# Six-axis robot arm for the rental fleet

**Who and why**
- We rent robots by the month for machine tending and handling. Units change site often, are programmed by beginners and get driven into their stops.
- We need a floor-standing six-axis industrial robot arm. Volume: 600 a year.

**Work**
- 15 kg at the tool flange, its centre of gravity up to 150 mm in front and 120 mm off axis.
- 10 kg more of customer equipment on the forearm.
- Reach 1,570 mm from the vertical axis to the wrist centre, with no dead sector round the base.
- At least 130°/s on the first three axes, then 250, 250 and 500°/s.
- The wrist bends at least 120° each way.
- Repeatability ±0.15 mm.

**Moving house**
- At most 250 kg without cabinet.
- Folds to stand within a 1,200 × 800 mm pallet, under 1.5 m high.

**Must fit**
- Our floor plates: three M20 anchors on a 460 mm circle; two 16 mm pins on a 444 mm circle, each 10° from an anchor toward the third.
- Tools to ISO 9409-1-50-4-M6.
- Our 400 V cabinets, which hold six servo drives: one size 24B power connector, one 12-pole M23 data connector, RS-422.

**Hard use**
- IP64.
- A full-speed run into an end stop on the first three axes may spoil only cheap, replaceable parts.
- A damaged wrist is exchanged on site in half a day.
- Every axis is re-zeroed on site with a hand-held instrument.

**Cost**
- Works cost under €15,000 without cabinet.

**The maker**
- A medium-sized machine builder with milling, turning, grinding, sheet metal, welding, painting and assembly. It buys castings, forgings, extrusions, mouldings, heat treatment, electronics and catalogue drives.

The designer's answer:

## What the load asks of each joint

The worst hold is the arm stretched level, with the wrist turned so that the load stands straight out, 314 mm beyond the wrist centre. From shoulder to load is 650 + 620 + 314 = 1,584 mm.

- **Shoulder, A2:** payload 15 × 9.81 × 1.584 = 233 N m; forearm equipment 10 × 9.81 × 0.87 = 85 N m; the arm's own weight about 530 N m by estimate. Together about 850 N m.
- **Elbow, A3:** payload 137, wrist about 100, equipment 22: about 260 N m. The forearm's own weight comes on top, but motors behind the elbow partly balance it. To use up A3's other 140 N m would take 48 kg at the casting's front end, 0.3 m out.
- **A4 and A5:** the load stands √(290² + 120²) = 314 mm off axis: 46 N m, and about 5 for the moving wrist.
- **A6:** 147 N × 0.12 m = 18 N m.
- **Base, A1:** no weight to hold, but about 167 kg m² to swing, by estimate.

## Keeping weight off the shoulder

| Choice | Alternative | Why it loses |
|---|---|---|
| Wrist motors at the elbow, shafts through the forearm | Motors in the wrist | 9.5 kg moves out by 0.7 m: 65 N m more, which uses up A2's margin; cables must enter the wrist |
| No balancer | Spring balancer at A2 | More weight and wearing parts; by estimate A2 needs 850 of its 900 N m without it |
| One-sided link arm | Forked link arm | The forearm and its side motors would have to swing between the fork's sides |
| Aluminium moving castings | Iron | 2.6 times as dense, with only 50 N m to spare at A2 |
| Trailing stop on A1 | Fixed dog and stop | Their own widths keep total travel under 360° |

The chain is 300 mm from A1 to A2, 650 to the elbow, then 155 up and 600 along. Stretched, that gives 300 + 650 + 620 = 1,570 mm.

## Three main joints, two drive sizes

A1 and A2 share a 9 N m motor and a 119:1 cycloidal reducer: 9 × 119 × 0.84 = 900 N m. A1 could do with less, but one drive set bought 1,200 times a year suits the cost aim. A1 reaches 152°/s in about half a second at rated torque. A3 has 4 × 119 × 0.84 = 400 N m.

The reducers' angular bearings are the joint bearings. A1's sees the shoulder moment plus 106 kg at 0.3 m, about 1,160 N m before the column's own weight and inertia, and must be ordered for it.

Motor and reducer are joined by a rigid coupling, so both pilots of each joint are cut in one set-up. A lip seal between them keeps the oil off the motor.

Eighteen M10 screws hold the link arm at A2. At 50 kN each, a bare head would press the aluminium with 470 MPa; hardened 20 mm washers bring that to 230 MPa. A356 yields near 200, so how much preload lasts is still to be worked out and tested.

## Stops that beginners will hit

A1 works to ±185°. A dog on the base pushes a steel finger along a curved track under the column, into a polyurethane block of 52 × 22 × 70 mm. The swing holds ½ × 167 × 2.65² ≈ 585 J, or 7 J/cm³. That squeezes the block past half its length, so it is renewed after such a blow. Finger and dog meet on 6 × 20 = 120 mm²; an estimated 33 kN gives 275 MPa. The dog is cast on the base, and ductile iron yields at about 250 to 320 MPa. Its root, with the motor's push of up to 1,960 N m on top, must be worked out before release; if it yields, the dog must become a bolted steel piece.

A2 has about 160 cm³ of polyurethane at each end for an estimated 380 J and 200 J of the arm's fall, 3.6 J/cm³. A3 has a single block at each end, about 25 cm³ for an estimated 90 J and 35 J of fall: 5 J/cm³, about what it absorbs at half its length.

## Three drives through one forearm

Two tubes, 32 × 4 and 22 × 4 mm, and a 12 mm shaft run inside each other with 1 mm of air. The A6 motor drives the shaft directly. The A4 and A5 motors sit 100 mm to the side and drive the tubes by equal 32-tooth pulleys; they slide 2 mm each way to tension their belts.

The shaft spans 0.45 m and whirls at about (π/0.45)² × 0.003 × 5,170 = 755 rad/s, or 7,200 rpm. It runs at 5,030.

Strain-wave reducers give low play in a slim wrist: 100:1 on A4 and A5, 50:1 on A6. A4 and A5 get 0.9 × 100 × 0.7 = 63 N m; A6 is held to its reducer's 25 N m.

## A wrist that comes off closed

Mitre gears turn A5 and A6 sideways, and belts take them to the bend axis. The shop has no bevel generator, so the module 2 gears are finely milled, hardened and lapped in pairs. Each bevel shaft is built and shimmed in its own cartridge.

The wrist slides onto the tubes' coned, keyed ends and is held by twelve M6 screws and a dowel. No cable enters it.

Every axis has a sprung pin over a notch. A dial gauge on the pin finds zero, with no measuring arm.

## Materials and processes at 600 a year

| Pieces | Material | Process and what it asks |
|---|---|---|
| Base | Ductile iron | Sand cast: its weight loads no joint |
| Column, link arm, forearm, fork, swivel, cable cover | A356 | Sand cast: patterns pay at 600, cores make the hollows; 1.2° draft, every seat machined |
| Junction boxes, lids | A356 | Gravity die cast |
| Wrist rings, cap, cartridges, idlers | 6061-T6 | Turned |
| Motor plate, belt cover, gauge holders, bearing retainer | 6061-T6 | Milled |
| Shafts, trunnion, eccentrics | C45 | Turned, bearing seats ground |
| Gears, main couplings, seal ring, tool flange, trailing stop | 42CrMo4 | Turned or milled; teeth and seal tracks hardened, except the flange's |
| Pulleys | 7075-T6; C45 for the two that carry a bearing | Turned, grooves milled; steel keeps a bearing tight when warm |
| Shell, clamp, nut and stop plates | S355 | Laser cut; the shell rolled |
| Gauge sleeves, tips, collars | 303 stainless | Turned |

Motors, reducers, bearings, shaft seals, belts, clamps and connectors are bought.

## Leads past three joints

Six motor and six resolver leads start at two boxes on the base. A board in the lower box turns the resolver signals into RS-422 for the cabinet. All twelve lie in a rolling loop inside the base drum for A1; the eight for A3 to A6 then cross A2 into the link arm and wind round A3 between slanted clamps.

At the elbow the conduit flexes on about 50 mm radius by estimate, tighter than cable makers advise. It is a wearing part, but its leads carry 600 V and the motors' protective earth, and cracked ones could make the arm live. The need for leads that stay sound is therefore missed, and the arm must not be released like this. At ten diameters, a usual figure for constant flexing, the 7.8 mm lead to A3 needs 78 mm. Still to be worked out are the radius that the leads' makers give, and a wider bow that keeps to it and clears link arm, forearm and column from A3's −210° to its folded 74°. That takes more room beside the elbow, and the model doesn't have it yet.

## Building and serving it

Column, link arm, forearm and wrist are bench units. The tubes go into the forearm first, then the wrist, while the tubes can still be turned by hand until their keys enter. The A6 shaft follows from the rear, then the wrist motors. The harness comes last before the covers, finished and tested with both boxes on it, through one window in the base. A wrist exchange therefore means taking off the wrist motors too.

## Check against the brief

| Target | Verdict |
|---|---|
| 15 kg with offsets, plus 10 kg | Not shown for A2: 850 of 900 N m rests on an estimated arm weight, which must be worked out from the model; above 900 it needs a balancer or a bigger drive. Met for holding on the others: A3 about 260 of 400 before the forearm's own weight, A4 and A5 51 of 63, A6 18 of 25 |
| 1,570 mm, no dead sector | Met: 1,570 mm, ±185° |
| Speeds | Met: 152°/s on A1 to A3; 284, 293, 604°/s. A4 turning adds only 47 rpm to the other wrist drives |
| Wrist bend 120° | Met: 135° |
| ±0.15 mm | To be tested; at 1,710 mm it is 18 arc seconds, and only the motors carry sensors, so the reducers' lost motion must first be had from their makers and summed |
| 250 kg | Met: 222 kg |
| Pallet, 1.5 m | Met: about 1.02 × 0.65 m, 1.28 m high |
| Floor plate, tool, cabinet | Met: the holes and connectors are as given |
| IP64 | To be tested |
| Stop blows | Not shown: A1's dog and the motors' push are to be worked out, then all three axes tested; A1's block is the hardest worked |
| Wrist exchange in half a day | To be tested |
| Zeroing on site | Met: a gauge on all six axes |
| Leads that stay sound and safe in hard use | Missed: at the elbow they flex on about 50 mm radius, where about 78 mm is needed |
| €15,000 | Not costed; the shared A1/A2 drive, sand patterns and absence of output encoders serve it |

design.py (build123d, millimetres) builds the pieces and their assembly, and ends with product, the parts list, where each made piece names the folder of its shop programs. Part 1 of 4:

FILE: design.py
"""Six-axis industrial robot, 15 kg payload, 1570 mm reach, folded for transport."""
import functools
import math
from collections import defaultdict, namedtuple

from build123d import *


# ---------------------------------------------------------------- axes
SHOULDER_X, SHOULDER_Z = 300, 675
LINK_LENGTH, ELBOW_RISE, FOREARM_LENGTH, FLANGE_REACH = 650, 155, 600, 140
POSE = {"A1": -92, "A2": -59.5, "A3": 74, "A4": 0, "A5": 65, "A6": 0}
# A2 and A3 work to -55 and +70; for transport they fold on, almost to their buffers.
LIMITS = {"A1": (-185, 185), "A2": (-60, 115), "A3": (-210, 74.5), "A4": (-350, 350), "A5": (-135, 135), "A6": (-350, 350)}

BASE = Rot(0, 0, -POSE["A1"])
COLUMN = Location()
LINK = Pos(SHOULDER_X, 0, SHOULDER_Z) * Rot(0, POSE["A2"], 0)
FOREARM = LINK * Pos(0, 0, LINK_LENGTH) * Rot(0, POSE["A3"], 0)
FORK = FOREARM * Pos(FOREARM_LENGTH, 0, ELBOW_RISE)
SWIVEL = FORK * Rot(0, POSE["A5"], 0)
O, X, Y, Z = Vector(0, 0, 0), Vector(1, 0, 0), Vector(0, 1, 0), Vector(0, 0, 1)
SHOULDER = X * SHOULDER_X + Z * SHOULDER_Z  # in the column
ELBOW = Z * LINK_LENGTH  # in the link arm
SPINE = Z * ELBOW_RISE  # the A4 axis in the forearm

# ---------------------------------------------------------------- standard sizes
PITCH = {3: 0.5, 4: 0.7, 5: 0.8, 6: 1, 8: 1.25, 10: 1.5, 12: 1.5, 16: 1.5}  # the last two are fine, for glands
CLEAR = {3: 3.4, 4: 4.5, 5: 5.5, 6: 6.6, 8: 9, 10: 11}
HEAD = {3: (5.5, 2.5), 4: (7, 3), 5: (8.5, 4), 6: (10, 5), 8: (13, 6), 10: (16, 8)}  # ISO 4762: head, key
KEYS = {3: (3, 1.8, 1.4), 4: (4, 2.5, 1.8), 6: (6, 3.5, 2.8), 8: (7, 4, 3.3), 10: (8, 5, 3.3)}  # DIN 6885: height, depth in shaft, in hub
BEARINGS = {"688": (8, 16, 5), "6900": (10, 22, 6), "6901": (12, 24, 6), "6902": (15, 28, 7), "6804": (20, 32, 7), "6805": (25, 37, 7)}
THIN_BEARINGS = {"6701": (12, 18, 4), "6904": (20, 37, 9), "6806": (30, 42, 7), "6906": (30, 47, 9), "6813": (65, 85, 10)}
BEARINGS |= THIN_BEARINGS
C3_BEARINGS = ("6701", "6900", "6902", "6804")  # of wider clearance, which their tight seats take up
SEALS = {"Main": (50, 90, 10), "Elbow": (38, 72, 10), "Wrist": (100, 120, 10), "Flange": (78, 86, 5),  # lip seals: shaft, bore, width
         "Bevel": (15, 24, 7), "Cross": (25, 35, 7), "Hollow": (30, 40, 7), "Inner": (12, 18, 3)}
O_CORD, O_GROOVE = 2, (1.6, 2.8)  # O-rings, and the depth and width of their grooves
DRILL_POINT, SPOT_DEPTH, DRAFT = 118, 2, 1.2
PLUG_THREAD, PLUG_HEAD, PLUG_SPOT = (8, 1, 8), (12, 3), 14  # oil plugs to DIN 908, M8 x 1 and 8 long; the collar, and the spot face on which it seals
SLIP, LEAD, END_FLOAT = 0.04, 0.5, 0.3  # play of a pilot, lead-in chamfer, axial play of a floating shaft
SEAT_FIT = 0.009  # ISO 286 k5 to m5, on ground bearing seats, motor shafts and dowels
# Pins, sleeves, gears and pulleys are pressed by about twice the tolerance of the coarser part.
SMALL_PRESS, PRESS, SEAL_PRESS = 0.02, 0.045, 0.2  # keys and 3 mm pins; pins and sleeves in aluminium; rubber-coated rims
FLOAT_FIT, PIN_PLAY = 0.012, 0.02  # the middle of G6, round a bearing ring that floats; a hole that slides over a clocking dowel
RING_FIT = 0.01  # the middle of M6, round a bearing ring that turns with a steel pulley
GEAR_FIT, PULLEY_FIT = 0.013, {10: 0.025, 20: 0.03, 30: 0.03}  # their bores are this much under size
SPIGOT_FIT = 0.02  # the middle of h7 under a bought drive's spigot, and of H7 over its seat

# ---------------------------------------------------------------- kinds of feature; "way" points out of the metal
Holes = namedtuple("Holes", "name way spots d depth kind through sink fine", defaults=("drill", False, None, None))
Seat = namedtuple("Seat", "name way at d depth lead", defaults=(0,))
Groove = namedtuple("Groove", "name way at d width")
Pocket = namedtuple("Pocket", "name way at along length width radius depth")
Notch = namedtuple("Notch", "name way at along length depth", defaults=(1.5,))
Round = namedtuple("Round", "outer inner", defaults=((),))


def plane(at, way, along=None):
    return Plane(at, x_dir=along or (X if abs(way.X) < 0.01 else Y if abs(way.Y) < 0.01 else Z), z_dir=way)


def stand(at, way, along=None):
    return plane(at, way, along).location


def polar(radius, degrees):
    return radius * math.cos(math.radians(degrees)), radius * math.sin(math.radians(degrees))


def spaced(count, start=0):
    return tuple(start + 360 * k / count for k in range(count))


def ring(at, way, d, angles):
    """Points on a pitch circle."""
    return [plane(at, way).from_local_coords(polar(d / 2, a)) for a in angles]


def steps(start, *runs, inside=False, lead=LEAD):
    """A turned outline (radius, z) from runs of (diameter, end), with every outside corner chamfered."""
    points, side = [], -1 if inside else 1
    for k, (d, end) in enumerate(runs):
        for z, other, inward in ((start, k - 1, 1), (end, k + 1, -1)):
            drop = side * (d - runs[other][0]) / 2 if 0 <= other < len(runs) else 3 * lead
            c = round(min(lead, drop * 0.5 - 0.03), 1) if d and drop > 0 else 0
            points += [(d / 2 - side * c, z), (d / 2, z + inward * c)][::inward] if c else [(d / 2, z)]
        start = end
    return points


def nosed(points, radial, length):
    """A turned outline whose last chamfer is drawn out into a lead-in cone."""
    r, end = points[-2][0], points[-1][1]
    return [*points[:-2], (r, end - length), (r - radial, end)]


def spin(points, at=O, way=Z, mode=Mode.ADD):
    """Revolves an outline of (radius, height) or (radius, height, corner radius)."""
    p = plane(at, way)
    revolve(Plane(at, x_dir=p.x_dir, z_dir=-p.y_dir) * outline(points), Axis(at, way), mode=mode)


def turn(shape):
    """The body of a turned piece, about z."""
    inner = list(shape.inner) or [(0, shape.outer[0][1]), (0, shape.outer[-1][1])]
    spin(list(shape.outer) + inner[::-1])


def outline(points):
    """A polygon; a third number rounds its corner."""
    area = sum(a[0] * b[1] - a[1] * b[0] for a, b in zip(points, [*points[1:], points[0]]))
    shape = Face(Wire.make_polygon([p[:2] for p in (points if area > 0 else points[::-1])]))
    for p in points:
        if len(p) > 2:
            shape = shape.fillet_2d(p[2], [shape.vertices().sort_by_distance((*p[:2], 0))[0]])
    return shape


def oblong(x0, x1, y0, y1, radius=0):
    return outline([(x, y, radius)[:3 if radius else 2] for x, y in ((x0, y0), (x1, y0), (x1, y1), (x0, y1))])


def sector(inner, outer, start, end):
    """Part of a ring, between two angles."""
    with BuildSketch(mode=Mode.PRIVATE) as shape:
        with BuildLine():
            for r in (inner, outer):
                CenterArc((0, 0), r, start, end - start)
            for a in (start, end):
                Line(polar(inner, a), polar(outer, a))
        make_face()
    return shape.face()


def slab(sketch, way, start, end, mode=Mode.ADD, taper=0):
    """Extrudes a sketch of (y, z) along X, of (x, z) along Y or of (x, y) along Z."""
    base = Plane.YZ if way == X else Plane.XZ if way == Y else Plane.XY
    faces = (Pos(way * start) * (base * sketch)).faces()
    extrude(faces, abs(end - start), dir=way * math.copysign(1, end - start), mode=mode, taper=taper)


def drawn(sketch, way, start, end, parting=0, mode=Mode.ADD):
    """A cast wall, which leans by the draft both ways from the mould's parting."""
    for level in (start, end):
        slab(sketch, way, parting, level, mode, DRAFT)


def lean(depth):
    """How far a cast wall leans over this depth."""
    return round(abs(depth) * math.tan(math.radians(DRAFT)), 1)


def recess(sketch, way, floor, top, radius, taper=0):
    """Cuts a cast pocket with a fillet round its floor."""
    with BuildPart(mode=Mode.PRIVATE) as room:
        slab(sketch, way, top, floor, taper=taper)
        fillet([e for e in room.edges() if abs(e.center().dot(way) - floor) < 0.01], radius)
    add(room.part, mode=Mode.SUBTRACT)


def rod(at, way, d, length):
    return Solid.make_cylinder(d / 2, length, plane(at, way))


def pitch_of(holes):
    return holes.fine or PITCH[holes.d]


def drilled_depth(holes):
    """How deep the full diameter of the drill goes."""
    return holes.depth + (0 if holes.through or holes.kind == "drill" else 3 * pitch_of(holes) if holes.kind == "tap" else 1.5)


def cutters(f):
    """The room that a machined feature takes."""
    def about_z(points):
        return Solid.revolve(Plane.XZ * outline(points), 360, Axis.Z)

    if isinstance(f, Holes):
        r, deep = f.d / 2, drilled_depth(f)
        core = r - pitch_of(f) / 2 if f.kind == "tap" else r
        points = [(0, 1), (f.sink[0] / 2, 1), (f.sink[0] / 2, -f.sink[1]), (r, -f.sink[1])] if f.sink else [(0, 1), (r, 1)]
        if f.through:
            points += [(r, -deep), (0, -deep)]
        else:
            points += [(r, -f.depth), (core, -f.depth)] * (core < r) + [(core, -deep), (0, -deep - core / math.tan(math.radians(DRILL_POINT / 2)))]
        return [stand(p, f.way) * about_z(points) for p in f.spots]
    if isinstance(f, Seat):
        r = f.d / 2
        mouth = [(r + f.lead, 0), (r, -f.lead)] if f.lead else [(r, 0)]
        return [stand(f.at, f.way) * about_z([(0, 0), *mouth, (r, -f.depth), (0, -f.depth)])]
    if isinstance(f, Groove):
        return [rod(f.at, -f.way, f.d, f.width)]
    if isinstance(f, Pocket):
        with BuildSketch(mode=Mode.PRIVATE) as shape:
            SlotOverall(f.length, f.width) if 2 * f.radius >= f.width else RectangleRounded(f.length, f.width, f.radius)
        return [stand(f.at, f.way, f.along) * Solid.extrude(shape.face(), -Z * f.depth)]
    with BuildSketch(Plane.XY.offset(1), mode=Mode.PRIVATE) as mouth:
        SlotCenterToCenter(f.length, 2 * (f.depth + 1))
    return [stand(f.at, f.way, f.along) * Solid.extrude_taper(mouth.sketch.face(), -Z * (f.depth + 0.95), 45)]


def machine(features):
    if features:
        add([c for f in features for c in cutters(f)], mode=Mode.SUBTRACT)


def pilot(d):
    return d - SPIGOT_FIT


def pilot_seat(d):
    return d + SPIGOT_FIT


def tight(d):
    return d + SEAT_FIT


def keyseat(d, z, width=3, length=8):
    return Pocket("keyseat", X, X * d / 2 + Z * z, Z, length, width - SMALL_PRESS, (width - SMALL_PRESS) / 2, KEYS[width][1])  # DIN 6885, P9


def ring_groove(mouth, floor, start, width):
    """A turned groove, from the diameter of its mouth to that of its floor."""
    spin([(mouth / 2, start), (floor / 2, start), (floor / 2, start + width), (mouth / 2, start + width)], mode=Mode.SUBTRACT)


def o_ring_groove(d, middle):
    return d, d - 2 * O_GROOVE[0], middle - O_GROOVE[1] / 2, O_GROOVE[1]


def undercut(bore, width, start, length):
    """A groove at the end of a blind keyway, in which the slotting tool runs out."""
    return bore, bore + 2 * KEYS[width][2] + 0.8, start, length


def keyway(bore, width, start, end):
    slab(oblong(0, bore / 2 + KEYS[width][2], -width / 2, width / 2), Z, start, end, Mode.SUBTRACT)


# ---------------------------------------------------------------- bought drives
# flanges and shaft ends to IEC 60072: FF165 with 32 x 58, FF130 with 24 x 50, FF75 with 11 x 23
Motor = namedtuple("Motor", "side flat length pilot circle screw flange shaft shaft_length key cap sockets")
LARGE_MOTOR = Motor(150, 76, 206, 130, 165, 10, 14, 32, 58, 10, 36, ((18, 184), (-18, 120)))
ELBOW_MOTOR = Motor(116, 62, 185, 110, 130, 8, 11, 24, 50, 8, 30, ((17, 165), (-17, 160)))
WRIST_MOTOR = Motor(72, 52, 192, 60, 75, 5, 8, 11, 23, 4, 0, ((-8, 170), (8, 110)))
SHORT_MOTOR = WRIST_MOTOR._replace(length=158, sockets=((-8, 136), (8, 102)))
SOCKET_RISE, SOCKET_REACH = 22, 26

# z = 0 is the case's mounting face, and the output looks toward +z
Reducer = namedtuple("Reducer", "pilot pilot_length flange flange_length body body_length core output length "
                                "case_circle case_angles case_screw out_circle out_angles out_screw bore key input_end")
MAIN_GEAR = Reducer(190, 8, 222, 18, 190, 45, 160, 168, 90, 206, spaced(12, 15), 8, 144, spaced(18), 10, 24, 8, 42)
ELBOW_GEAR = Reducer(140, 8, 172, 15, 140, 45, 116, 128, 85, 157, spaced(12, 15), 6, 110, spaced(12), 10, 19, 6, 42)
A4_GEAR = Reducer(110, 4, 158, 22, 110, 48, 92, 100, 62, 143, spaced(6), 6, 76, spaced(8, 22.5), 6, 30, 3, 26)
A5_GEAR = Reducer(96, 20, 132, 8, 96, 16, 74, 80, 22, 117, spaced(8, 22.5), 4, 64, spaced(8, 90)[1:], 5, 9, 3, -3)
A6_GEAR = Reducer(54, 3, 71, 33, 53, 35, 48, 52, 45, 62, spaced(8, 22.5), 4, 43, spaced(8, 22.5), 4, 10, 3, 28)
WRIST_PILOT = 30


@functools.cache
def make_motor_stator(m):
    """Housing, end shields and winding of a servomotor; the shaft end looks toward -z."""
    half, flat, head = m.side / 2, m.flat / 2, HEAD[m.screw][0]
    corner = m.circle / 2 / math.sqrt(2)
    with BuildPart() as stator:
        with BuildSketch():
            Rectangle(m.side, m.side)
            Rectangle(m.circle + head + 8, m.circle + head + 8, rotation=45, mode=Mode.INTERSECT)
        extrude(amount=m.flange)
        with BuildSketch() as section:
            Rectangle(m.side, m.side)
            Rectangle((half + flat) * math.sqrt(2), (half + flat) * math.sqrt(2), rotation=45, mode=Mode.INTERSECT)
            if m.cap:
                with PolarLocations(m.circle / 2 - head / 2 - 1 + m.side / 5, 4, 45):
                    Circle(m.side / 5, mode=Mode.SUBTRACT)
            else:
                with GridLocations(2 * corner + 2 * head - 2, 2 * corner + 2 * head - 2, 2, 2):
                    RectangleRounded(3 * head, 3 * head, 4, mode=Mode.SUBTRACT)
        extrude(amount=m.length)
        chamfer(stator.faces().sort_by(Axis.Z)[-1].edges(), 1)
        for seam in (round(0.48 * m.length), round(0.77 * m.length)):
            with BuildSketch(Plane.XY.offset(seam)):
                Rectangle(m.side + 2, m.side + 2)
                Rectangle(m.side - 2, m.side - 2, mode=Mode.SUBTRACT)
            extrude(amount=1.2, mode=Mode.SUBTRACT)
        turn(Round(steps(-3, (pilot(m.pilot), 1))))
        if m.cap:
            turn(Round(steps(m.length - 1, (m.cap + 8, m.length + 3), (m.cap, m.length + 15), lead=1)))
            for angle in (25, 65):  # the end shield's sunk screws
                with Locations(ring(Z * m.length, Z, m.side - 2, spaced(4, angle))):
                    Hole(2.75, 1.5)
        else:
            for side in (X, -X):  # the resolver's side covers, and their sunk screws
                slab(oblong(-16, 16, m.length - 63, m.length - 16, 2), X, side.X * (half - 2), side.X * (half + 0.8))
                for y, z in ((-11, m.length - 30), (11, m.length - 74)):
                    machine([Pocket("screw", side, side * (half + 1) + Vector(0, y, z), Z, 11, 9, 1.5, 3.5)])
                    add(rod(side * (half - 3) + Vector(0, y, z), side, 5.5, 2.5))
        turn_out = [(m.shaft + 0.08, 0.12), (0.5 * m.side + 1, 0.58), (m.shaft + 0.08, 0.62), (0.64 * m.side, 0.76), (m.shaft + 0.08, 0.84), (0.45 * m.side, 0.94), (m.shaft + 2, 0.96)]
        bores = steps(-3, *[(d, round(share * m.length)) for d, share in turn_out], lead=0)
        spin([(0, -3), *bores, (0, bores[-1][1])], mode=Mode.SUBTRACT)
        machine([Holes("flange screws", -Z, ring(O, Z, m.circle, spaced(4, 45)), CLEAR[m.screw], m.flange, through=True),
                 Holes("sockets", Y, [Vector(x, half, z) for x, z in m.sockets], 16, 8, through=True)])
    return stator.part


@functools.cache
def make_motor_rotor(m):
    height, sunk, _ = KEYS[m.key]
    with BuildPart() as rotor:
        turn(Round(steps(-m.shaft_length, (m.shaft + SEAT_FIT, round(0.12 * m.length) + 0.1), (0.5 * m.side, round(0.58 * m.length) - 0.1), (m.shaft, round(0.95 * m.length)))))
        add(cutters(Pocket("key", X, X * (m.shaft / 2 + height - sunk) - Z * round(0.65 * m.shaft_length), Z, round(0.5 * m.shaft_length), m.key, m.key / 2, height)))
    return rotor.part


@functools.cache
def make_motor_ring(m, d, start, end):
    """Holding brake or resolver, as shares of the motor's side and length"""
    with BuildPart() as part:
        z0, z1 = round(start * m.length), round(end * m.length)
        turn(Round(steps(z0, (d * m.side, z1)), steps(z0, (m.shaft + 1, z1), inside=True)))
    return part.part


def race(g, play):
    """Outline of the output's core, with the vee of its moment bearing."""
    r, z = g.core / 2 + play, g.body_length - 8
    return [(r, z - 4), (r + 4, z), (r, z + 4)]


def input_room(g, play):
    hub, cam, z0, z1 = g.bore / 2 + g.key + 2 + play, round(0.3 * g.core) + play, -g.pilot_length, g.input_end
    return [(hub, z0), (hub, z0 + 5 - play), (cam, z0 + 5 - play), (cam, z1 - 5 + play), (hub, z1 - 5 + play), (hub, z1 + 10 * play)]


@functools.cache
def make_reducer_case(g):
    with BuildPart() as case:
        turn(Round(steps(-g.pilot_length, (pilot(g.pilot), 0), (g.flange, g.flange_length), (pilot(g.body), g.body_length)),
                   [(g.core / 2 + 0.05, -g.pilot_length), *race(g, 0.05), (g.core / 2 + 0.05, g.body_length)]))
        if g in (MAIN_GEAR, ELBOW_GEAR):
            ring_groove(*o_ring_groove(g.pilot, -g.pilot_length / 2))
        sink = (8, 3) if g.case_screw == 4 else None
        machine([Holes("case screws", Z, ring(Z * g.flange_length, Z, g.case_circle, g.case_angles), CLEAR[g.case_screw], g.flange_length, through=True, sink=sink)])
        if g is A4_GEAR:
            machine([Holes("dowel", Z, ring(Z * g.flange_length, Z, g.case_circle, [BARREL_DOWEL]), CLEAR[5], g.flange_length, through=True)])
        if g is A5_GEAR:  # its case turns, and carries the wave generator's rear bearing
            turn(Round(steps(-g.pilot_length, (g.core + 2, 3 - g.pilot_length), lead=0), steps(-g.pilot_length, (2 * input_room(g, 0.05)[0][0], 3 - g.pilot_length), lead=0)))
    return case.part


@functools.cache
def make_reducer_output(g):
    room, neck = input_room(g, 0.05), g.body_length + 0.5
    with BuildPart() as output:
        turn(Round([(g.core / 2, -g.pilot_length), *race(g, 0), (g.core / 2, neck), *steps(neck, (pilot(g.output), g.length))], [*room, (0, room[-1][1]), (0, g.length)]))
        spots = ring(Z * g.length, Z, g.out_circle, g.out_angles)
        if g is A4_GEAR:
            turn(Round(steps(g.length - 1, (pilot(BEARINGS["6906"][1]), g.length + 3))))
            add(rod(O, Z, 35, 2 * g.length), mode=Mode.SUBTRACT)
            machine([Seat("shaft seal", Z, Z * (g.length + 3), SEALS["Hollow"][1], SEALS["Hollow"][2] + 3, 1)])
            machine([Holes("output screws", -Z, [p - Z * (g.length + g.pilot_length) for p in spots], CLEAR[g.out_screw], g.length + g.pilot_length, through=True, sink=(11, 7))])
        else:
            machine([Holes("output screws", Z, spots, g.out_screw, 2 * g.out_screw + 3, "tap", True)])
        if g is A5_GEAR:
            machine([Seat("pilot", Z, Z * g.length, WRIST_PILOT, 4, LEAD)])
            machine([Holes("dowel", Z, ring(Z * g.length, Z, g.out_circle, [90]), 5, 8, through=True), Seat("rear bearing", -Z, -Z * g.pilot_length, g.core + 2, 3.3)])
        if g is MAIN_GEAR:
            machine([Holes("oil passage", Z, [Z * g.length], 10, g.length - g.input_end, through=True)])
    return output.part


@functools.cache
def make_reducer_input(g):
    """Eccentric shaft of a cycloidal reducer, or wave generator of a strain-wave one."""
    (hub, z0), (_, cam_start), (cam, _), (_, cam_end), _, (_, z1) = input_room(g, 0)
    with BuildPart() as part:
        add(rod(Z * z0, Z, 2 * hub, z1 - z0))
        if g in (MAIN_GEAR, ELBOW_GEAR):
            add([rod(X * 1.5 * side + Z * (cam_start + cam_end) / 2, Z * side, 2 * cam - 3, (cam_end - cam_start) / 2) for side in (1, -1)])
        else:
            with BuildSketch(Plane.XY.offset(cam_start)):
                Ellipse(cam, cam - 0.8)
            extrude(amount=cam_end - cam_start)
        machine([Seat("bore", -Z, Z * z0, g.bore, z1 - z0, LEAD)])
        keyway(g.bore, g.key, z0, z1)
    return part.part


# ---------------------------------------------------------------- features that several castings share
GAUGE_SPAN, GAUGE_PILOT = 32, 10  # a gauge holder's screws; the reamed hole that locates its sleeve
GAUGE_GAP, SHORT_GAUGE_GAP = 24, 10  # from a holder's seat to the notched face
CLAMP_SPAN, CLAMP_HEIGHT, CLAMP_PLATE_T, CLIP_REACH, CLIP_T = 54, 48, 6, 17, 2
LOOP_CONDUIT, ARM_CONDUIT = (32, 43), (26, 35)
MAIN_SEAL, ELBOW_SEAL, WRIST_SEAL = SEALS["Main"], SEALS["Elbow"], SEALS["Wrist"]
OVERRUN = 1.5  # degrees past the working range, where the buffers of A1 to A3 begin to bear
MAIN_DEPTH, ELBOW_DEPTH, SEAL_DEPTH, CHAMBER_WALL = 87, 65, 16, 21  # from a motor's face to its reducer's, to its seal's shoulder and to the oil


def pair(at, along, span):
    return [at + along * span / 2, at - along * span / 2]


def gauge_holes(at, way, along, wall):
    return [Holes("gauge sleeve", way, [at], GAUGE_PILOT, wall, "ream", True), Holes("gauge holder", way, pair(at, along, GAUGE_SPAN), 4, 8, "tap")]


def clamp_holes(at, way, across):
    return Holes("conduit clamp", way, pair(at, across, CLAMP_SPAN), 6, 12, "tap")


def clip_hole(at, way, across):
    return Holes("cable clip", way, [at + across * CLIP_REACH], 5, 14, "tap", True)


def plug_holes(name, way, spots, wall):
    return Holes(name, way, spots, PLUG_THREAD[0], wall, "tap", True, fine=PLUG_THREAD[1])


def oil_port(at, way, wall, sunk):
    return [Holes("oil plug's seat", way, [at + way * sunk], PLUG_SPOT, sunk, "spot", True), plug_holes("oil plug", way, [at], wall)]


def oil_spots(axis, at, way, m):
    """A2 is filled at the side and drained below; A3 is turned until one plug is low; A1 drains through the pedestal."""
    return ring(at, way, m.side + 16, [0, 90 if axis == "A2" else 180])


def gear_chamber(axis, at, way, m, g, seal, depth):
    """Seats of a main axis: motor on one face, reducer on the other, shaft seal between. The passage lets a cutter through, so that both pilots are cut in one set-up"""
    back = at - way * depth
    return [Seat(f"{axis} motor pilot", way, at, pilot_seat(m.pilot), 4, LEAD),
            Seat(f"{axis} shaft seal", way, at - way * 4, seal[1], SEAL_DEPTH - 4, 1),
            Seat(f"{axis} shaft passage", -way, at - way * CHAMBER_WALL, seal[1] - 6, CHAMBER_WALL - SEAL_DEPTH + 5),
            Holes(f"{axis} motor screws", way, ring(at, way, m.circle, spaced(4, 45)), m.screw, m.screw + 8, "tap"),
            plug_holes(f"{axis} oil plugs", way, oil_spots(axis, at, way, m), 29),
            Seat(f"{axis} reducer pilot", -way, back, pilot_seat(g.pilot), g.pilot_length + 1, 1),
            Holes(f"{axis} reducer screws", -way, ring(back, -way, g.case_circle, g.case_angles), g.case_screw, 3 * g.case_screw, "tap")]


# ---------------------------------------------------------------- base; its x points away from the junction boxes
DRUM_R, SHELL_T, SHELL_Z, SHELL_HOLE, SHELL_GAP = 200, 0.8, (43, 391), 6, 20  # the shell leaves 20 degrees free on each side of the bracket's middle
PEDESTAL_TOP, PEDESTAL_PLATE = 284, 25
FOOT_CIRCLE, FOOT_HEIGHT = 460, 35
BRACKET_X, BRACKET_HALF, BRACKET_TOP = -251, 63, 333
BOX_SIDE, BOX_DEPTH, BOX_WALL, LID_DEPTH = 160, 74, 4, 15
BOX_Z = (BRACKET_TOP - BOX_SIDE / 2, BRACKET_TOP - 1.5 * BOX_SIDE - 1)
BOX_SCREWS = [(y, z) for y in (-52, 52) for z in (-58, 58)]
BOX_WINDOWS = ((-42, 42, -58, 58), (-42, 42, -6, 68))  # the gland pads of the two boxes
BRACKET_WINDOW = (*BOX_WINDOWS[0][:2], BOX_Z[1] + BOX_WINDOWS[1][2], BOX_Z[0] + BOX_WINDOWS[0][3])  # one opening for both, through which the whole harness passes
# A1's stop lies inside the drum: a dog cast on the base pushes a finger along a curved track under the column's disc and into a polyurethane block, so that A1 turns past 180 degrees both ways.
# Each block is glued to its abutment and needs room to bulge: it stands clear of disc and stop plate, and the track's outer wall ends beside it. After a blow it is renewed
STOP_TRACK, STOP_TRACK_END, STOP_HEAD, STOP_WALL = (117, 173), 50, 62, 12  # radii; degrees each way to the track's ends and to the backs of its abutments; its outer wall
STOP_WALL_END, STOP_PAD_Z = 36, (380, 402)  # degrees each way to the outer wall's ends; a block's underside and top
DOG_HALF, FINGER_HALF, FOOT_HALF, DOG_R, FINGER_TIP, FINGER_TOP = 3, 3, 10, 189, 196, 394  # degrees; between these radii finger and dog meet
STOP_TRAVEL, STOP_POSE = LIMITS["A1"][1] + OVERRUN + DOG_HALF + FINGER_HALF - 180, 10
DRUM_BORE, DRUM_WALL, DRUM_BEAD, RIM_TOP = (183, 190), (88, 72), 8, 58  # the drum's inner radius, and how many degrees each way its wall spreads, at floor and top
WALL_TOP, BRACKET_BACK, TOOLING_LUGS = 368, (-211, 389), (112, 240)  # the finger passes over the wall; behind the bracket, a plate closes the shell's gap up to the skirt
A1_GAUGE_R, A1_NOTCH_Z, LOOP_R = 208, 400, 152
SUMP_Z = 268
A1_DRAIN = (Vector(0, 93.5, SUMP_Z + 3), Y, 11, 3)  # A1's oil drains from a sump in the pedestal, between two screws
DRUM_FLOOR = 11  # three holes drain drum and bracket at this level, 13 under the earth lugs
WATER_DRAINS = [*[(way * 209, way, 38) for way in ring(O, Z, 2, (55, 206))], (Vector(-220, -BRACKET_HALF, 1), -Y, 12)]
SHELL_SCREWS = [(Vector(*polar(1, 180 + side * (SHELL_GAP + 9))), z) for side in (1, -1) for z in (75, 295)]
BASE_CLAMP = (Vector(*polar(LOOP_R - 6, 120), 24), Z, Vector(*polar(1, 120)))
EARTH_SPOTS, LOCK_WASHER_T = [Vector(*polar(150, a), 24) for a in (215, 190)], 0.7
BASE_FEATURES = [
    Holes("A1 output screws", -Z, ring(Z * (PEDESTAL_TOP - PEDESTAL_PLATE - SPOT_DEPTH), Z, MAIN_GEAR.out_circle, MAIN_GEAR.out_angles), 20, SPOT_DEPTH, "spot", True),
    Seat("A1 output pilot", Z, Z * (PEDESTAL_TOP + 5), pilot_seat(MAIN_GEAR.output), 5, 1),
    Holes("A1 output screws", Z, ring(Z * PEDESTAL_TOP, Z, MAIN_GEAR.out_circle, MAIN_GEAR.out_angles), 11, PEDESTAL_PLATE + SPOT_DEPTH, through=True),
    Holes("M20 anchors", -Z, ring(O, Z, FOOT_CIRCLE, spaced(3)), 22, FOOT_HEIGHT, through=True),
    Holes("locating pins", -Z, ring(O, Z, 444, [110, 250]), 16, 18, "ream", True),
    Notch("A1 zero notch", Z, Vector(-A1_GAUGE_R, 0, A1_NOTCH_Z), X, 14),
    clamp_holes(*BASE_CLAMP),
    Holes("earth screws", Z, EARTH_SPOTS, 6, 12, "tap"),
    Holes("A1 oil passage", Y, A1_DRAIN[:1], 6, 56, through=True), *oil_port(*A1_DRAIN),
    *[Holes("water drain", way, [at + Z * (DRUM_FLOOR + 5.5)], 12, depth) for at, way, depth in WATER_DRAINS],
    Holes("box screws", -X, [Vector(BRACKET_X, y, z + level) for y, z in BOX_SCREWS for level in BOX_Z], 5, 10, "tap"),
    *[Holes("shell screw", way, [way * (DRUM_R - SHELL_T) + Z * z], 5, 16, "tap", True) for way, z in SHELL_SCREWS]]


@functools.cache
def base_foot():
    with BuildPart() as foot:
        slab(outline([(180, -88), (257, -40, 22), (257, 40, 22), (180, 88)]), Z, 0, 42, taper=DRAFT)
        slab(outline([(200, 42), (260, 17), (260, 50), (200, 50)]), Y, -100, 100, Mode.SUBTRACT)
        slab(outline([(180, -76), (265, -24), (265, 24), (180, 76)]), Z, 50, 17, Mode.SUBTRACT, DRAFT)
        slab(oblong(195, 254, -25, 25, 9), Z, 10, FOOT_HEIGHT, taper=4)
        add(rod(O, Z, 2 * DRUM_R, 50), mode=Mode.SUBTRACT)
    return foot.part


@functools.cache
def base_casting():
    seat, top, half = DRUM_R - SHELL_T - 0.1, PEDESTAL_TOP + 5, BRACKET_HALF
    under = PEDESTAL_TOP - PEDESTAL_PLATE - SPOT_DEPTH
    rim, (back, shoulder) = WALL_TOP, BRACKET_BACK
    (foot, _), (head, _) = (polar(radius, 180 - spread) for radius, spread in zip(DRUM_BORE, DRUM_WALL))
    with BuildPart() as bracket:
        slab(outline([(-175, 0), (BRACKET_X, 0), (BRACKET_X, BRACKET_TOP), (back, BRACKET_TOP, 5), (back, shoulder), (-175, shoulder)]), Y, -half, half)
        slab(oblong(BRACKET_X, back - 7, -1.5, 1.5), Z, BRACKET_TOP - 1.5, BRACKET_TOP, Mode.SUBTRACT)  # the index of the skirt's marks
        slab(outline([(-28, shoulder), (28, shoulder), (28, shoulder + 4), (12, A1_NOTCH_Z), (-12, A1_NOTCH_Z), (-28, shoulder + 4)]), X, back, -175)  # the zero notch's pad, with a ramp on each side
        spin([(0, 0), (DRUM_BORE[1] + 1, 0), (DRUM_BORE[1] + 1, rim - 2), (seat - 1, rim - 2), (seat - 1, rim), (DRUM_R, rim), (DRUM_R, A1_NOTCH_Z), (0, A1_NOTCH_Z)], mode=Mode.SUBTRACT)
    with BuildPart() as channel:
        slab(outline([(-165, -half + 8), (-230, -half + 8, 8), (-237, -44), (BRACKET_X + 8, -44), (BRACKET_X + 8, 44), (-237, 44), (-230, half - 8, 8), (-165, half - 8)]), Z, DRUM_FLOOR + 1, BRACKET_TOP - 9)
        spin([(0, 0), (208, 0), (207, 42, 3), (seat, 42), (seat, RIM_TOP), (0, RIM_TOP)], mode=Mode.SUBTRACT)
    with BuildPart() as bead:  # along the wall's two free edges
        spin([(DRUM_BORE[0] - DRUM_BEAD, 26), (160, DRUM_FLOOR - 1), (195, DRUM_FLOOR - 1), (195, 310), (DRUM_BORE[1], 310), (DRUM_BORE[1] - DRUM_BEAD - 1, 290)])
        slab(outline([(head - 6 - lean(rim), 0), (foot + 12, 0), (foot + 10, RIM_TOP), (head + 10, rim), (head - 6, rim)]), Y, -250, 250, Mode.INTERSECT)
    with BuildPart() as base:
        spin([(150, 0), (208, 0), (207, 42, 3), (seat, 42), (seat, rim), (DRUM_BORE[1], rim), (DRUM_BORE[0], DRUM_FLOOR, 10), (150, DRUM_FLOOR)])
        add(bead.part)
        slab(outline([(foot, RIM_TOP, 40), (250, RIM_TOP), (250, rim), (head, rim)]), Y, -250, 250, Mode.SUBTRACT)
        add(bracket.part)
        add(channel.part, mode=Mode.SUBTRACT)
        slab(oblong(*BRACKET_WINDOW, 12), X, BRACKET_X, BRACKET_X + 10, Mode.SUBTRACT)
        spin([(91, 0), (150, 0), (150, DRUM_FLOOR), (101, DRUM_FLOOR, 10), (95, top), (45, top), (44, SUMP_Z), (0, SUMP_Z), (0, under), (86, under, 3)])
        slab(sector(DOG_R, DRUM_R + 2, 180 - DOG_HALF, 180 + DOG_HALF), Z, rim - 10, FINGER_TOP)
        for start in TOOLING_LUGS:  # what is left of two lugs, on which the casting stands to be faced
            slab(sector(DRUM_BORE[1], seat, start, start + 8), Z, rim, rim + 1)
        with PolarLocations(0, 3):
            add(base_foot())
        add(extrude(stand(*BASE_CLAMP) * oblong(-36, 44, -14, 14, 5), 20, -Z, taper=-3, mode=Mode.PRIVATE))
        for p in EARTH_SPOTS:
            spin([(0, 0), (12, 0), (13, -20), (0, -20)], p)
    return base.part


def make_base():
    with BuildPart() as base:
        add(base_casting())
        machine(BASE_FEATURES)
    return base.part


def make_base_shell():
    with BuildPart() as shell:
        spin([(DRUM_R - SHELL_T, SHELL_Z[0]), (DRUM_R, SHELL_Z[0]), (DRUM_R, SHELL_Z[1]), (DRUM_R - SHELL_T, SHELL_Z[1])])
        slab(sector(100, 300, 180 - SHELL_GAP, 180 + SHELL_GAP), Z, 0, 400, Mode.SUBTRACT)
        machine([Holes("screw", way, [way * (DRUM_R + 1) + Z * z], SHELL_HOLE, 4, through=True) for way, z in SHELL_SCREWS])
    return shell.part


# ---------------------------------------------------------------- column
DISC_R, DISC_TOP, DISC_T, SKIRT_Z = 263, 421, 12, 393
COLLAR_R, COLLAR_TOP, WALL = 119, 546, 8
A1_MOTOR = Z * (PEDESTAL_TOP + MAIN_GEAR.length + MAIN_DEPTH)
A2_MOTOR = SHOULDER + Y * 72
HEAD_R, HEAD_Y, DISH_Y, TRACK_Y = 168, (-54, 50), 34, 14  # the mould parts at the floor of the stop's track
# The stops of A2 and A3: a solid lug on the link arm, with a polyurethane block on each side
# A2's blocks meet longer ones at the ends of the column's track. Each pair, 160 cm3, takes the stretched arm's 380 J and 200 J of its fall; A3's 25 cm3 take 90 and 35 J.
# Both stay under half their length, where 95 Shore A gives about 5 J/cm3 and 25 MPa. After a blow the blocks are renewed and the axis is zeroed again.
Stop = namedtuple("Stop", "centre radius tips buffer")  # the angles of the blocks' free faces; a block's size: radial, axial, thickness
A2_STOP, A3_STOP = Stop(Y * -22, 134, (61.5, 118.5), (30, 56, 40)), Stop(ELBOW - Y * 54, 106, (-108.5, -59), (34, 27, 32))
A2_STOP_R, A2_SWEEP = 138, (A2_STOP.tips[0] - LIMITS["A2"][1] - OVERRUN, A2_STOP.tips[1] - LIMITS["A2"][0] + OVERRUN)
A2_PAD, A2_PAD_Y = (120, 152, 22), (-52, 8)  # radii and degrees
A2_TRACK, DISH_RIBS = (A2_SWEEP[0] - A2_PAD[2], A2_SWEEP[1] + A2_PAD[2]), (-47, 165)
A1_GAUGE = (Vector(-A1_GAUGE_R, 0, A1_NOTCH_Z + GAUGE_GAP), Z, Y)
A2_GAUGE = (SHOULDER + Y * DISH_Y + Z * A2_STOP_R, Y, X)
STOP_FLOOR, STOP_PLATE_T = A1_MOTOR.Z - MAIN_DEPTH, 4  # a plate closes the A1 stop's track from below, level with the reducer's seat; the loop clamp's screws hold one end of it
ABUTMENTS = [(way * (LOOP_R - 2) + Z * STOP_FLOOR, -Z, way) for way in ring(O, Z, 2, [side * (STOP_TRACK_END + STOP_HEAD) / 2 for side in (1, -1)])]
LOOP_CLAMP = (ABUTMENTS[0][0] - Z * STOP_PLATE_T, *ABUTMENTS[0][1:])
REAR_CLAMP, MOUTH_CLAMP = (Vector(-LOOP_R, 0, 404), -Z, X), (Vector(78, -160, DISC_TOP), Z, Y)
DISC_CLIP = (Vector(24, 160, DISC_TOP), Z, Y)
COVER_SCREWS = [Vector(*polar(225, a), DISC_TOP) for a in (145, 215)] + [Vector(-160, y, DISC_TOP) for y in (-45, 45)]
COLUMN_FEATURES = [
    *gear_chamber("A1", A1_MOTOR, Z, LARGE_MOTOR, MAIN_GEAR, MAIN_SEAL, MAIN_DEPTH),
    *gear_chamber("A2", A2_MOTOR, Y, LARGE_MOTOR, MAIN_GEAR, MAIN_SEAL, MAIN_DEPTH),
    Holes("range limiters", Y, ring(SHOULDER + Y * DISH_Y, -Y, 2 * A2_STOP_R, (-15, 5, 25, 45, 65, 115, 135, 155)), 16, DISH_Y - TRACK_Y, through=True),
    *gauge_holes(*A1_GAUGE, A1_GAUGE[0].Z - DISC_TOP + DISC_T), *gauge_holes(*A2_GAUGE, DISH_Y - TRACK_Y),
    *[clamp_holes(*seat)._replace(name="stop plate", depth=20) for seat in ABUTMENTS],
    *[clamp_holes(*MOUTH_CLAMP)._replace(spots=[at], through=through) for at, through in zip(clamp_holes(*MOUTH_CLAMP).spots, (False, True))],  # the inner one ends in an abutment
    clamp_holes(*REAR_CLAMP)._replace(depth=DISC_TOP - REAR_CLAMP[0].Z, through=True), clip_hole(*DISC_CLIP),
    Pocket("A2 gauge seat", Y, A2_GAUGE[0] + Y * 3, X, 49, 25, 6, 3),
    Holes("cover screws", Z, COVER_SCREWS, 5, DISC_T, "tap", True)]


def leg_outline(inset):
    """The shoulder housing and the leg under it, seen along A2."""
    r = HEAD_R - inset
    front, rear = [(SHOULDER_X + x, SHOULDER_Z + z) for x, z in (polar(r, -50), polar(r, 166))]
    foot = DISC_TOP - 4 + 1.4 * inset
    with BuildSketch() as leg:
        with BuildLine():
            ThreePointArc(front, (SHOULDER_X, SHOULDER_Z + r), rear)
            Polyline(rear, (100 + 2 * inset, 566), (100 + 2 * inset, foot), (252, foot), front)
        make_face()
    return leg.sketch


def leg_pockets(*solid):
    """The pockets between the leg's ribs, less the sectors about A2 that stay solid."""
    with BuildSketch() as pockets:
        add(leg_outline(10))
        with Locations((SHOULDER_X, SHOULDER_Z)):
            Circle(124, mode=Mode.SUBTRACT)
            for radius, start, end in solid:
                add(sector(100, radius, start, end), mode=Mode.SUBTRACT)
        with Locations((208, 497), (166, 549)):
            Rectangle(260, 8, rotation=58, mode=Mode.SUBTRACT)
        fillet(pockets.vertices(), 4.5)
    return pockets.sketch.faces()


@functools.cache
def column_leg():
    centre = Pos(SHOULDER_X, SHOULDER_Z)
    motor_side = leg_pockets((300, A2_SWEEP[0] - 7, A2_SWEEP[1] + 7))
    link_side = leg_pockets((300, A2_TRACK[0] - 8, A2_TRACK[1] - 2), (HEAD_R, A2_SWEEP[1], A2_TRACK[1] + 19))
    with BuildPart() as leg:
        drawn(leg_outline(0), Y, -80, 70, TRACK_Y)
        slab(outline([(-80, 410), (70, 410), (HEAD_Y[1], 540), (HEAD_Y[1], 900), (HEAD_Y[0], 900), (HEAD_Y[0], 500)]), X, 0, 500, Mode.INTERSECT)
        slab(leg_outline(10) & Pos(300, 750) * Face.make_rect(600, 400), Y, HEAD_Y[1], DISH_Y, Mode.SUBTRACT, DRAFT)
        for pocket in motor_side:
            recess(pocket, Y, TRACK_Y + WALL, 70, 2, DRAFT)
        for pocket in link_side:
            recess(pocket, Y, TRACK_Y - 2, -80, 2, DRAFT)
        slab(leg_outline(10) & centre * sector(124, 300, DISH_RIBS[1], A2_SWEEP[1] + 12), Y, 70, TRACK_Y + WALL, Mode.SUBTRACT, DRAFT)
        for angle in DISH_RIBS:
            slab(centre * Rot(0, 0, angle) * oblong(116, HEAD_R - 6, -4.5, 4.5), Y, TRACK_Y + 2, DISH_Y + 8, taper=DRAFT)
        slab(oblong(118, 216, 584.5, 593.5), Y, TRACK_Y + 2, DISH_Y + 8, taper=DRAFT)
        slab(centre * oblong(-33, 33, 116, HEAD_R - 9), Y, DISH_Y - 2, DISH_Y + 3)  # the gauge's pad
        recess(centre * sector(115, HEAD_R - 9, *A2_TRACK), Y, TRACK_Y, HEAD_Y[0], 3, DRAFT)
        slab(centre * sector(132, HEAD_R - 14, -42, -24), Y, DISH_Y, TRACK_Y, Mode.SUBTRACT, DRAFT)  # a window, through which the track drains
        spin([(0, 0), (111, 0), (112, -2), (117, -2), (119, 80), (0, 80)], A2_MOTOR - Y * MAIN_DEPTH, -Y, Mode.SUBTRACT)
        spin([(0, 20), (122, 20), (120, 54, 5), (103, 54, 2), (101, A2_MOTOR.Y - 4, 2), (97, A2_MOTOR.Y - 4), (96, A2_MOTOR.Y), (0, A2_MOTOR.Y)], SHOULDER, Y)
        for at in ring(SHOULDER + Y * TRACK_Y, -Y, 2 * HEAD_R - 6, (-21, 69, 163)):
            nib = plane(at, (at - SHOULDER - Y * TRACK_Y).normalized(), Y)
            with BuildSketch(nib):
                Ellipse(26, 12)
            with BuildSketch(nib.offset(16)):
                Ellipse(16, 9)
            with BuildSketch(nib.offset(24)):
                Ellipse(6, 4)
            loft()
    return leg.part


@functools.cache
def column_casting():
    under, boss, floor = DISC_TOP - DISC_T, A1_MOTOR.Z - MAIN_DEPTH, A1_MOTOR.Z - 4
    with BuildPart() as ears:
        for side, x0, x1 in ((-1, -46, 68), (1, -64, 52)):
            slab(outline([(x0 - 2, side * 40), (x0, side * 136, 4), (x1, side * 136, 4), (x1 + 48, side * 60), (x1 + 49, side * 40)]), Z, 500, 530)
        slab(outline([(-136, 508), (0, 508 - lean(136)), (136, 508), (136, 521), (0, 521 + lean(136)), (-136, 521)]), X, -100, 150, Mode.INTERSECT)
    with BuildPart() as track:
        slab(sector(100, STOP_TRACK[1] + STOP_WALL, -STOP_HEAD, STOP_HEAD), Z, boss, under + 2)
        slab(sector(STOP_TRACK[0], DRUM_R, -STOP_TRACK_END, STOP_TRACK_END), Z, boss, FINGER_TOP + 2, Mode.SUBTRACT)
        for gap in ((-STOP_TRACK_END, -STOP_WALL_END), (STOP_WALL_END, STOP_TRACK_END)):
            slab(sector(STOP_TRACK[0], DRUM_R, *gap), Z, boss, under + 2, Mode.SUBTRACT)
    with BuildPart() as column:
        spin([(0, boss), (115, boss), (116, under, 5), (DISC_R - 9, under, 3), (DISC_R - 8, SKIRT_Z), (DISC_R, SKIRT_Z, 2), (DISC_R - 1, DISC_TOP, 4),
              (COLLAR_R + 2, DISC_TOP, 4), (COLLAR_R, COLLAR_TOP, 3), (0, COLLAR_TOP)])
        add(column_leg())
        add(ears.part)
        slab(oblong(60, 105, under + 2, COLLAR_TOP - 1), Y, TRACK_Y, 72, taper=DRAFT)
        add(rod(Z * floor, Z, 2 * (COLLAR_R - WALL), 300), mode=Mode.SUBTRACT)
        add(rod(A1_MOTOR, -Z, 186, 5))
        add([rod(Z * z + way * 95, way, 42, 40) for way, z in zip(ring(O, Z, 2, (125, 234)), (480, 496))], mode=Mode.SUBTRACT)
        add(track.part)
        slab(sector(*STOP_TRACK, -STOP_TRACK_END, STOP_TRACK_END), Z, boss, under, Mode.SUBTRACT)
        slab(Pos(-A1_GAUGE_R, 0) * oblong(-13, 13, -25, 25, 6), Z, DISC_TOP - 1, A1_GAUGE[0].Z)  # the gauge's seat, which is milled
        for angle in (79, -82, -106):  # marks on the skirt, for setting A1 by eye
            slab(Rot(0, 0, angle) * oblong(DISC_R - 2, DISC_R + 2, -1.5, 1.5), Z, SKIRT_Z - 1, DISC_TOP - 5, Mode.SUBTRACT)
        machine([Pocket("notch in the collar's foot", way := Vector(*polar(1, 43)), way * (COLLAR_R + 8) + Z * 436, Z, 22, 20, 4, 20)])
        for at, way in ((A1_MOTOR, Z), (A2_MOTOR, Y)):
            spin([(0, -CHAMBER_WALL), (68, -CHAMBER_WALL, 6), (73, -28), (90, -28, 2), (92, -MAIN_DEPTH - 1), (0, -MAIN_DEPTH - 1)], at, way, Mode.SUBTRACT)
        # cable ways and the rear clamp's boss
        slab(oblong(-100, -5, 132, 186, 20), Z, under - 5, DISC_TOP + 5, Mode.SUBTRACT)
        slab(outline([(-120, -62, 8), (-178, -92, 15), (-100, -192, 60), (56, -192, 12), (56, -128, 12), (-62, -128, 50)]), Z, under - 5, DISC_TOP + 5, Mode.SUBTRACT)
        add(stand(*REAR_CLAMP) * Solid.extrude(oblong(-33, 33, -14, 14, 6), -Z * (under + 2 - REAR_CLAMP[0].Z)))
    return column.part


def make_column():
    with BuildPart() as column:
        add(column_casting())
        machine(COLUMN_FEATURES)
    return column.part


COVER_T, COVER_LOW, COVER_HIGH, COVER_WAY = 4, 9, 56, 5  # it slides on from behind, 5 degrees askew
COVER_SEATS, COVER_FOOT = [p + Z * COVER_T for p in COVER_SCREWS], Vector(-148, 0, DISC_TOP)
COVER_FEATURES = [Holes("screws", Z, [p + Z * SPOT_DEPTH for p in spots], CLEAR[5], COVER_T + SPOT_DEPTH, through=True, sink=(10, SPOT_DEPTH)) for spots in (COVER_SEATS[:2], COVER_SEATS[2:])]


def cover_body(inset):
    """The cable cover's outside, or with an inset its room, which is open toward +x where the conduit leaves."""
    r, low, high = DISC_R - 5 - inset, DISC_TOP + COVER_LOW - inset, DISC_TOP + COVER_HIGH - inset
    with BuildPart() as body:
        spin([(0, DISC_TOP - inset), (r, DISC_TOP - inset), (r - 3, high + 1), (0, high + 1)])
        slab(outline([(-270, 400), (-270, low), (-92 + inset / 5, low, 60), (36 + inset / 5, high, 25), (110, high), (110, 400)]), Y, -270, 270, Mode.INTERSECT)
        plan = [(-270, -285 + inset), (97 + inset, -214 + inset), (97 + inset, 0), (37 - inset, 0), (37 - inset, 238 - inset), (-270, 310 - inset)]
        slab(outline(plan), Z, DISC_TOP - 10, 500, Mode.INTERSECT, DRAFT)
    return body.part

@functools.cache
def cable_cover_casting():
    with BuildPart() as cover:
        add(cover_body(0))
        add(cover_body(COVER_T), mode=Mode.SUBTRACT)
        slab(oblong(DISC_CLIP[0].Y - 14, DISC_CLIP[0].Y + 18, DISC_TOP - 20, DISC_TOP + 25, 10), X, 28, 40, Mode.SUBTRACT)
        add([rod(p, Z, 20, COVER_LOW - 1) for p in (*COVER_SCREWS, COVER_FOOT)])
        for p in COVER_SEATS:
            spin([(0, SPOT_DEPTH), (5.5, SPOT_DEPTH), (6, COVER_LOW), (0, COVER_LOW)], p, mode=Mode.SUBTRACT)
        add([rod(Z * 400, Z, 2 * COLLAR_R + 10, 100), rod(A1_GAUGE[0] - Z * 10, Z, 70, 50)], mode=Mode.SUBTRACT)
        slab(Rot(0, 0, COVER_WAY) * oblong(0, 150, -COLLAR_R - 3, COLLAR_R + 3), Z, 400, 500, Mode.SUBTRACT)
    return cover.part


def make_cable_cover():
    with BuildPart() as cover:
        add(cable_cover_casting())
        machine(COVER_FEATURES)
    return cover.part


# ---------------------------------------------------------------- link arm; z runs from A2 to A3
LINK_INNER, LINK_OUTER, LINK_WALL, HUB_RIM = -68, -226, 10, -153
LINK_HALF, LINK_CROWN = (91, 52), 260  # half its width at the two axes; radius of its outer face
LINK_PARTING, LINK_BEVEL_Z = -90, (270, 300)  # toward the elbow its inner edges are bevelled as far as the mould's parting
A2_FACE = A2_MOTOR.Y - MAIN_DEPTH - MAIN_GEAR.length
A3_MOTOR = Y * 45
A3_FACE = A3_MOTOR.Y - ELBOW_DEPTH - ELBOW_GEAR.length
A2_HEADS, A3_HEADS, SHOULDER_LIP, ELBOW_LIP = -130, -140, -63, -43
A3_STOP_R, RING_Y, WASHER_T = 109, (-35, 3), 2
STOP_LUG, STOP_LUG_Y = (A3_STOP.tips[1] + LIMITS["A3"][1] + OVERRUN, A3_STOP.tips[0] + LIMITS["A3"][0] - OVERRUN + 360), -65  # on the forearm, in degrees about A3
A3_GAUGE = (Vector(0, -15, -A3_STOP_R), Y, X)
LINK_NOTCHES = [Vector(0, DISH_Y - GAUGE_GAP, A2_STOP_R), ELBOW + A3_GAUGE[0] - Y * GAUGE_GAP]
# The elbow's conduit is clamped at a slant at both ends, so that it winds round A3 and hardly twists. Each clamp stands on a steel plate
ClampPlate = namedtuple("ClampPlate", "seat screws corners")
LINK_BOSS = Vector(0, -207, 338)
LINK_PLATE = ClampPlate((Vector(10, LINK_BOSS.Y + CLAMP_PLATE_T, 395), Y, X.rotate(Axis.Y, -30)),
                        Holes("plate screws", -Y, pair(LINK_BOSS, X, CLAMP_SPAN), 6, CLAMP_PLATE_T, "tap", True), [(-36, 329), (36, 329), (45, 403), (34, 421), (-36, 381)])
LINK_HEADS = [Vector(p.X, LINK_OUTER + 11, p.Z) for p in LINK_PLATE.screws.spots]


def buffer_seats(stop):
    """On each side of a stop's lug: the middle of the face, the way out of it, and the way from the axis."""
    rays = [ring(O, -Y, 2, (tip, tip + square)) for tip, square in zip(stop.tips, (-90, 90))]
    return [(stop.centre + radial * stop.radius - out * stop.buffer[2], out, radial) for radial, out in rays]


LINK_FEATURES = [
    Seat("A2 output pilot", Y, Y * (A2_FACE + 8), pilot_seat(MAIN_GEAR.output), 8, 1),
    Seat("A3 output pilot", Y, ELBOW + Y * (A3_FACE + 8), pilot_seat(ELBOW_GEAR.output), 8, 1),
    Holes("A2 output screws", Y, ring(Y * A2_FACE, Y, MAIN_GEAR.out_circle, MAIN_GEAR.out_angles), 11, A2_FACE - A2_HEADS + SPOT_DEPTH, through=True),
    Holes("A3 output screws", Y, ring(ELBOW + Y * A3_FACE, Y, ELBOW_GEAR.out_circle, ELBOW_GEAR.out_angles), 11, A3_FACE - A3_HEADS + SPOT_DEPTH, through=True),
    *[Notch("zero notch", Y, at, Z, 12) for at in LINK_NOTCHES],
    *[Holes("buffer screw", out, [at], 6, 11, "tap") for stop in (A2_STOP, A3_STOP) for at, out, _ in buffer_seats(stop)],
    Holes("A3 pin holes", -Y, ring(ELBOW + Y * (A3_HEADS - SPOT_DEPTH), -Y, ELBOW_GEAR.out_circle, (15, 165)), 5, 8),
    Holes("A2 screw heads", -Y, ring(Y * (A2_HEADS - SPOT_DEPTH), Y, MAIN_GEAR.out_circle, MAIN_GEAR.out_angles), 21, SPOT_DEPTH, "spot", True),
    Holes("A3 screw heads", -Y, ring(ELBOW + Y * (A3_HEADS - SPOT_DEPTH), Y, ELBOW_GEAR.out_circle, ELBOW_GEAR.out_angles), 21, SPOT_DEPTH, "spot", True),
    Holes("plate screws", -Y, [Vector(p.X, LINK_OUTER, p.Z) for p in LINK_HEADS], CLEAR[6], LINK_BOSS.Y - LINK_OUTER, through=True, sink=(16, LINK_HEADS[0].Y - LINK_OUTER))]


def link_half(z):
    return LINK_HALF[0] + (LINK_HALF[1] - LINK_HALF[0]) * z / LINK_LENGTH


def link_beam(inset):
    """A tapered box, flat toward the column and crowned outside."""
    inner, outer, ends = LINK_INNER - inset, LINK_OUTER + inset, (2 - inset, LINK_LENGTH - 30 + inset)
    side = [(link_half(z) - inset, z) for z in ends]
    bevel = LINK_INNER - LINK_PARTING - 1
    with BuildPart() as beam:
        drawn(outline(side + [(-x, z) for x, z in side[::-1]]), Y, inner, outer - 5, LINK_PARTING)
        add(rod(Vector(0, LINK_OUTER + LINK_CROWN, -20), Z, 2 * (LINK_CROWN - inset), 700), mode=Mode.INTERSECT)
        for k, radius in ((0, 24 - inset), (-1, 10 - inset / 2)):
            fillet(beam.edges().filter_by(lambda e: e.length > 500).group_by(Axis.Y, tol_digits=1)[k], radius)
        slab(outline([(-240 + inset, 415), (-150 + inset, 590), (-150 + inset, 700), (-260, 700), (-260, 415)]), X, -100, 100, Mode.SUBTRACT)
        for way in (1, -1):
            rows = [(z, way * link_half(z), size + 1.4 * inset) for z, size in zip((*LINK_BEVEL_Z, LINK_LENGTH), (2, bevel, bevel))]
            loft([Pos(x, LINK_INNER, z) * outline([(0, 0), (-way * size, 0), (0, -size)]) for z, x, size in rows], ruled=True, mode=Mode.SUBTRACT)
    return beam.part


@functools.cache
def link_arm_casting():
    shoulder_hub = [(0, SHOULDER_LIP), (97, SHOULDER_LIP, 2), (98, LINK_PARTING), (95, HUB_RIM + 2), (93, HUB_RIM), (0, HUB_RIM)]
    elbow_hub = [(0, ELBOW_LIP), (85.5, ELBOW_LIP), (86.5, LINK_PARTING), (77, -114, 30), (75, HUB_RIM, 3), (0, HUB_RIM)]
    with BuildPart() as link:
        add(link_beam(0))
        add(link_beam(LINK_WALL), mode=Mode.SUBTRACT)
        slab(outline([(HUB_RIM + 7, -1), (HUB_RIM + 7, 18, 30), (-205, 80), (-240, 84), (-240, -1)]), X, -100, 100, Mode.SUBTRACT)
        slab(outline([(-44, 447, 36), (44, 447, 36), (39, 640), (-39, 640)]), Y, -120, -250, Mode.SUBTRACT)
        spin(shoulder_hub, O, Y)
        spin(elbow_hub, ELBOW, Y)
        spin([(0, -50), (89, -50), (88, A2_FACE + 8, 2), (0, A2_FACE + 8)], O, Y, Mode.SUBTRACT)
        spin([(0, -30), (76, -30), (73, -70), (68, A3_FACE + 8, 2), (0, A3_FACE + 8)], ELBOW, Y, Mode.SUBTRACT)
        spin([(0, -118), (54, -118, 5), (58, A2_HEADS - SPOT_DEPTH), (85, A2_HEADS - SPOT_DEPTH, 3), (86, -165), (0, -165)], O, Y, Mode.SUBTRACT)
        spin([(0, -147), (42, -147, 2), (43, A3_HEADS - SPOT_DEPTH), (68, A3_HEADS - SPOT_DEPTH, 1.5), (69, -165), (0, -165)], ELBOW, Y, Mode.SUBTRACT)
        spin([(0, -90), (42, -90), (38, -133, 8), (0, -133)], ELBOW, Y, Mode.SUBTRACT)
        for stop, notch, inward in zip((A2_STOP, A3_STOP), LINK_NOTCHES, (2, 12)):
            half = stop.buffer[0] / 2
            first, second = ([at - radial * (half + inward), at + radial * half] for at, _, radial in buffer_seats(stop))
            slab(outline([(p.X, p.Z) for p in first + second[::-1]]), Y, LINK_INNER - 2, notch.Y)
        add(rod(ELBOW + Y * ELBOW_LIP, Y, 171, 10), mode=Mode.SUBTRACT)
        slab(oblong(-48, 48, 95.5, 166, 12), Y, LINK_INNER - 2, HEAD_Y[0] - 3, taper=10)  # the A2 lug's foot, and a rib behind it from wall to wall
        slab(oblong(-74, 74, 120, 156), Y, LINK_INNER - 5, -90)
        for x, z in ((x, z) for x in (-58, 58) for z in (192, 260)):
            spin([(0, 4), (11, 4, 1.5), (13, -5), (0, -5)], Vector(x, LINK_INNER, z), Y)
        add(stand(LINK_BOSS, Y) * Solid.extrude(oblong(-38, 38, -14, 14, 5), -Z * 12))
    return link.part


def make_link_arm():
    with BuildPart() as link:
        add(link_arm_casting())
        machine(LINK_FEATURES)
    return link.part


# ---------------------------------------------------------------- forearm; its origin is on A3
FOREARM_ROWS = [(-113, 47, 100, 232, 10), (-50, 50, 98, 231, 16), (90, 53, 97, 220, 22), (258, 52, 103, 207, 23)]  # x, half width, bottom, top, bevel
REAR_FACE, PLATE_T, EAR_FACE, EAR_HALF = FOREARM_ROWS[0][0], 10, -58, 48
BELT_SPAN, TAKE_UP = 100, 2  # from the drive shafts to the two side motors, which slide so far each way to tension their belts
A4_BEARING, TUBE_WALL, SNAP_GROOVE = -42, (-46, -30), (43.2, 1.6)  # the A4 tube's rear bearing, its wall and its snap ring's groove
WRIST_JOINT, WRIST_FLANGE_T, BARREL_D, WRIST_CIRCLE, WRIST_SPIGOT = 268, 12, 158, 143, 98
POSTS_X, POST_TOP, POST_SPAN = (-100, 168), 240, 66
PLATE_SCREWS = [Vector(REAR_FACE, y, ELBOW_RISE + z) for y in (-26, 50, 126) for z in (-41.5, 41.5)]
PLATE_DOWELS = [Vector(REAR_FACE, y, ELBOW_RISE + z) for y, z in ((-8, -41.5), (108, -41.5))]  # they centre the A6 motor on its shaft
POST_SPOTS = [p for x in POSTS_X for p in pair(Vector(x, 0, POST_TOP), Y, POST_SPAN)]
A4_MOTOR = SPINE + X * EAR_FACE + Y * BELT_SPAN
UNDERSIDE, EAR_ROOT = -Z.rotate(Axis.X, DRAFT), 61  # of the ear
COVE_Z, COVE_FALLS, COVE_SLOPE, COVE_R = 129, (-4, 2.5), 25, 10  # the ring's face runs up into a cove under the beam's flank: its height over A3, and the degrees by which it falls to rear and front
ARM_BOSS, ARM_BOSS_X = Vector(124, 62, 103), (100, 182)
ARM_PLATE = ClampPlate((X.rotate(Axis.Y, -56) * 104 + Y * (ARM_BOSS.Y + CLAMP_PLATE_T), Y, X.rotate(Axis.Y, -30)),
                       Holes("plate screws", -Y, pair(ARM_BOSS, X, 20), CLEAR[6], CLAMP_PLATE_T, through=True), [(32, 60), (91, 94), (143, 94), (143, 112), (80, 112), (22, 78)])
NUT_PLATE, TENSION_SPAN = (64, 6, 57, 6), 40  # side, corner, hole, thickness
# Each side motor's nut plate hangs on two screws from the belt case's end wall. They draw the belt tight, are nipped up once the motor is clamped, and hold the plate while it is off
EAR_END, NUT_PLATES_X = BELT_SPAN + 42, {"A4": EAR_FACE - 10 - NUT_PLATE[3], "A5": REAR_FACE}
TENSION_SCREWS = {axis: pair(SPINE + Vector(x + NUT_PLATE[3] / 2, EAR_END), Z, TENSION_SPAN) for axis, x in NUT_PLATES_X.items()}
EAR_CLIP = (Vector(EAR_FACE - 16, 72, ELBOW_RISE - EAR_HALF - lean(EAR_END - 72)), UNDERSIDE, X.cross(UNDERSIDE))
# Through a window over both belts a finger leads each onto its motor's pulley and tries its tension
HATCH, HATCH_SIZE, HATCH_CORNER, HATCH_SPAN = SPINE + Vector(-88, 96, EAR_HALF), (78, 48, 2), 6, 66
WRIST_DOWEL, BARREL_DOWEL = 90, 270  # degrees on the wrist's screw circle; they clock the barrel, which carries A4's zero gauge
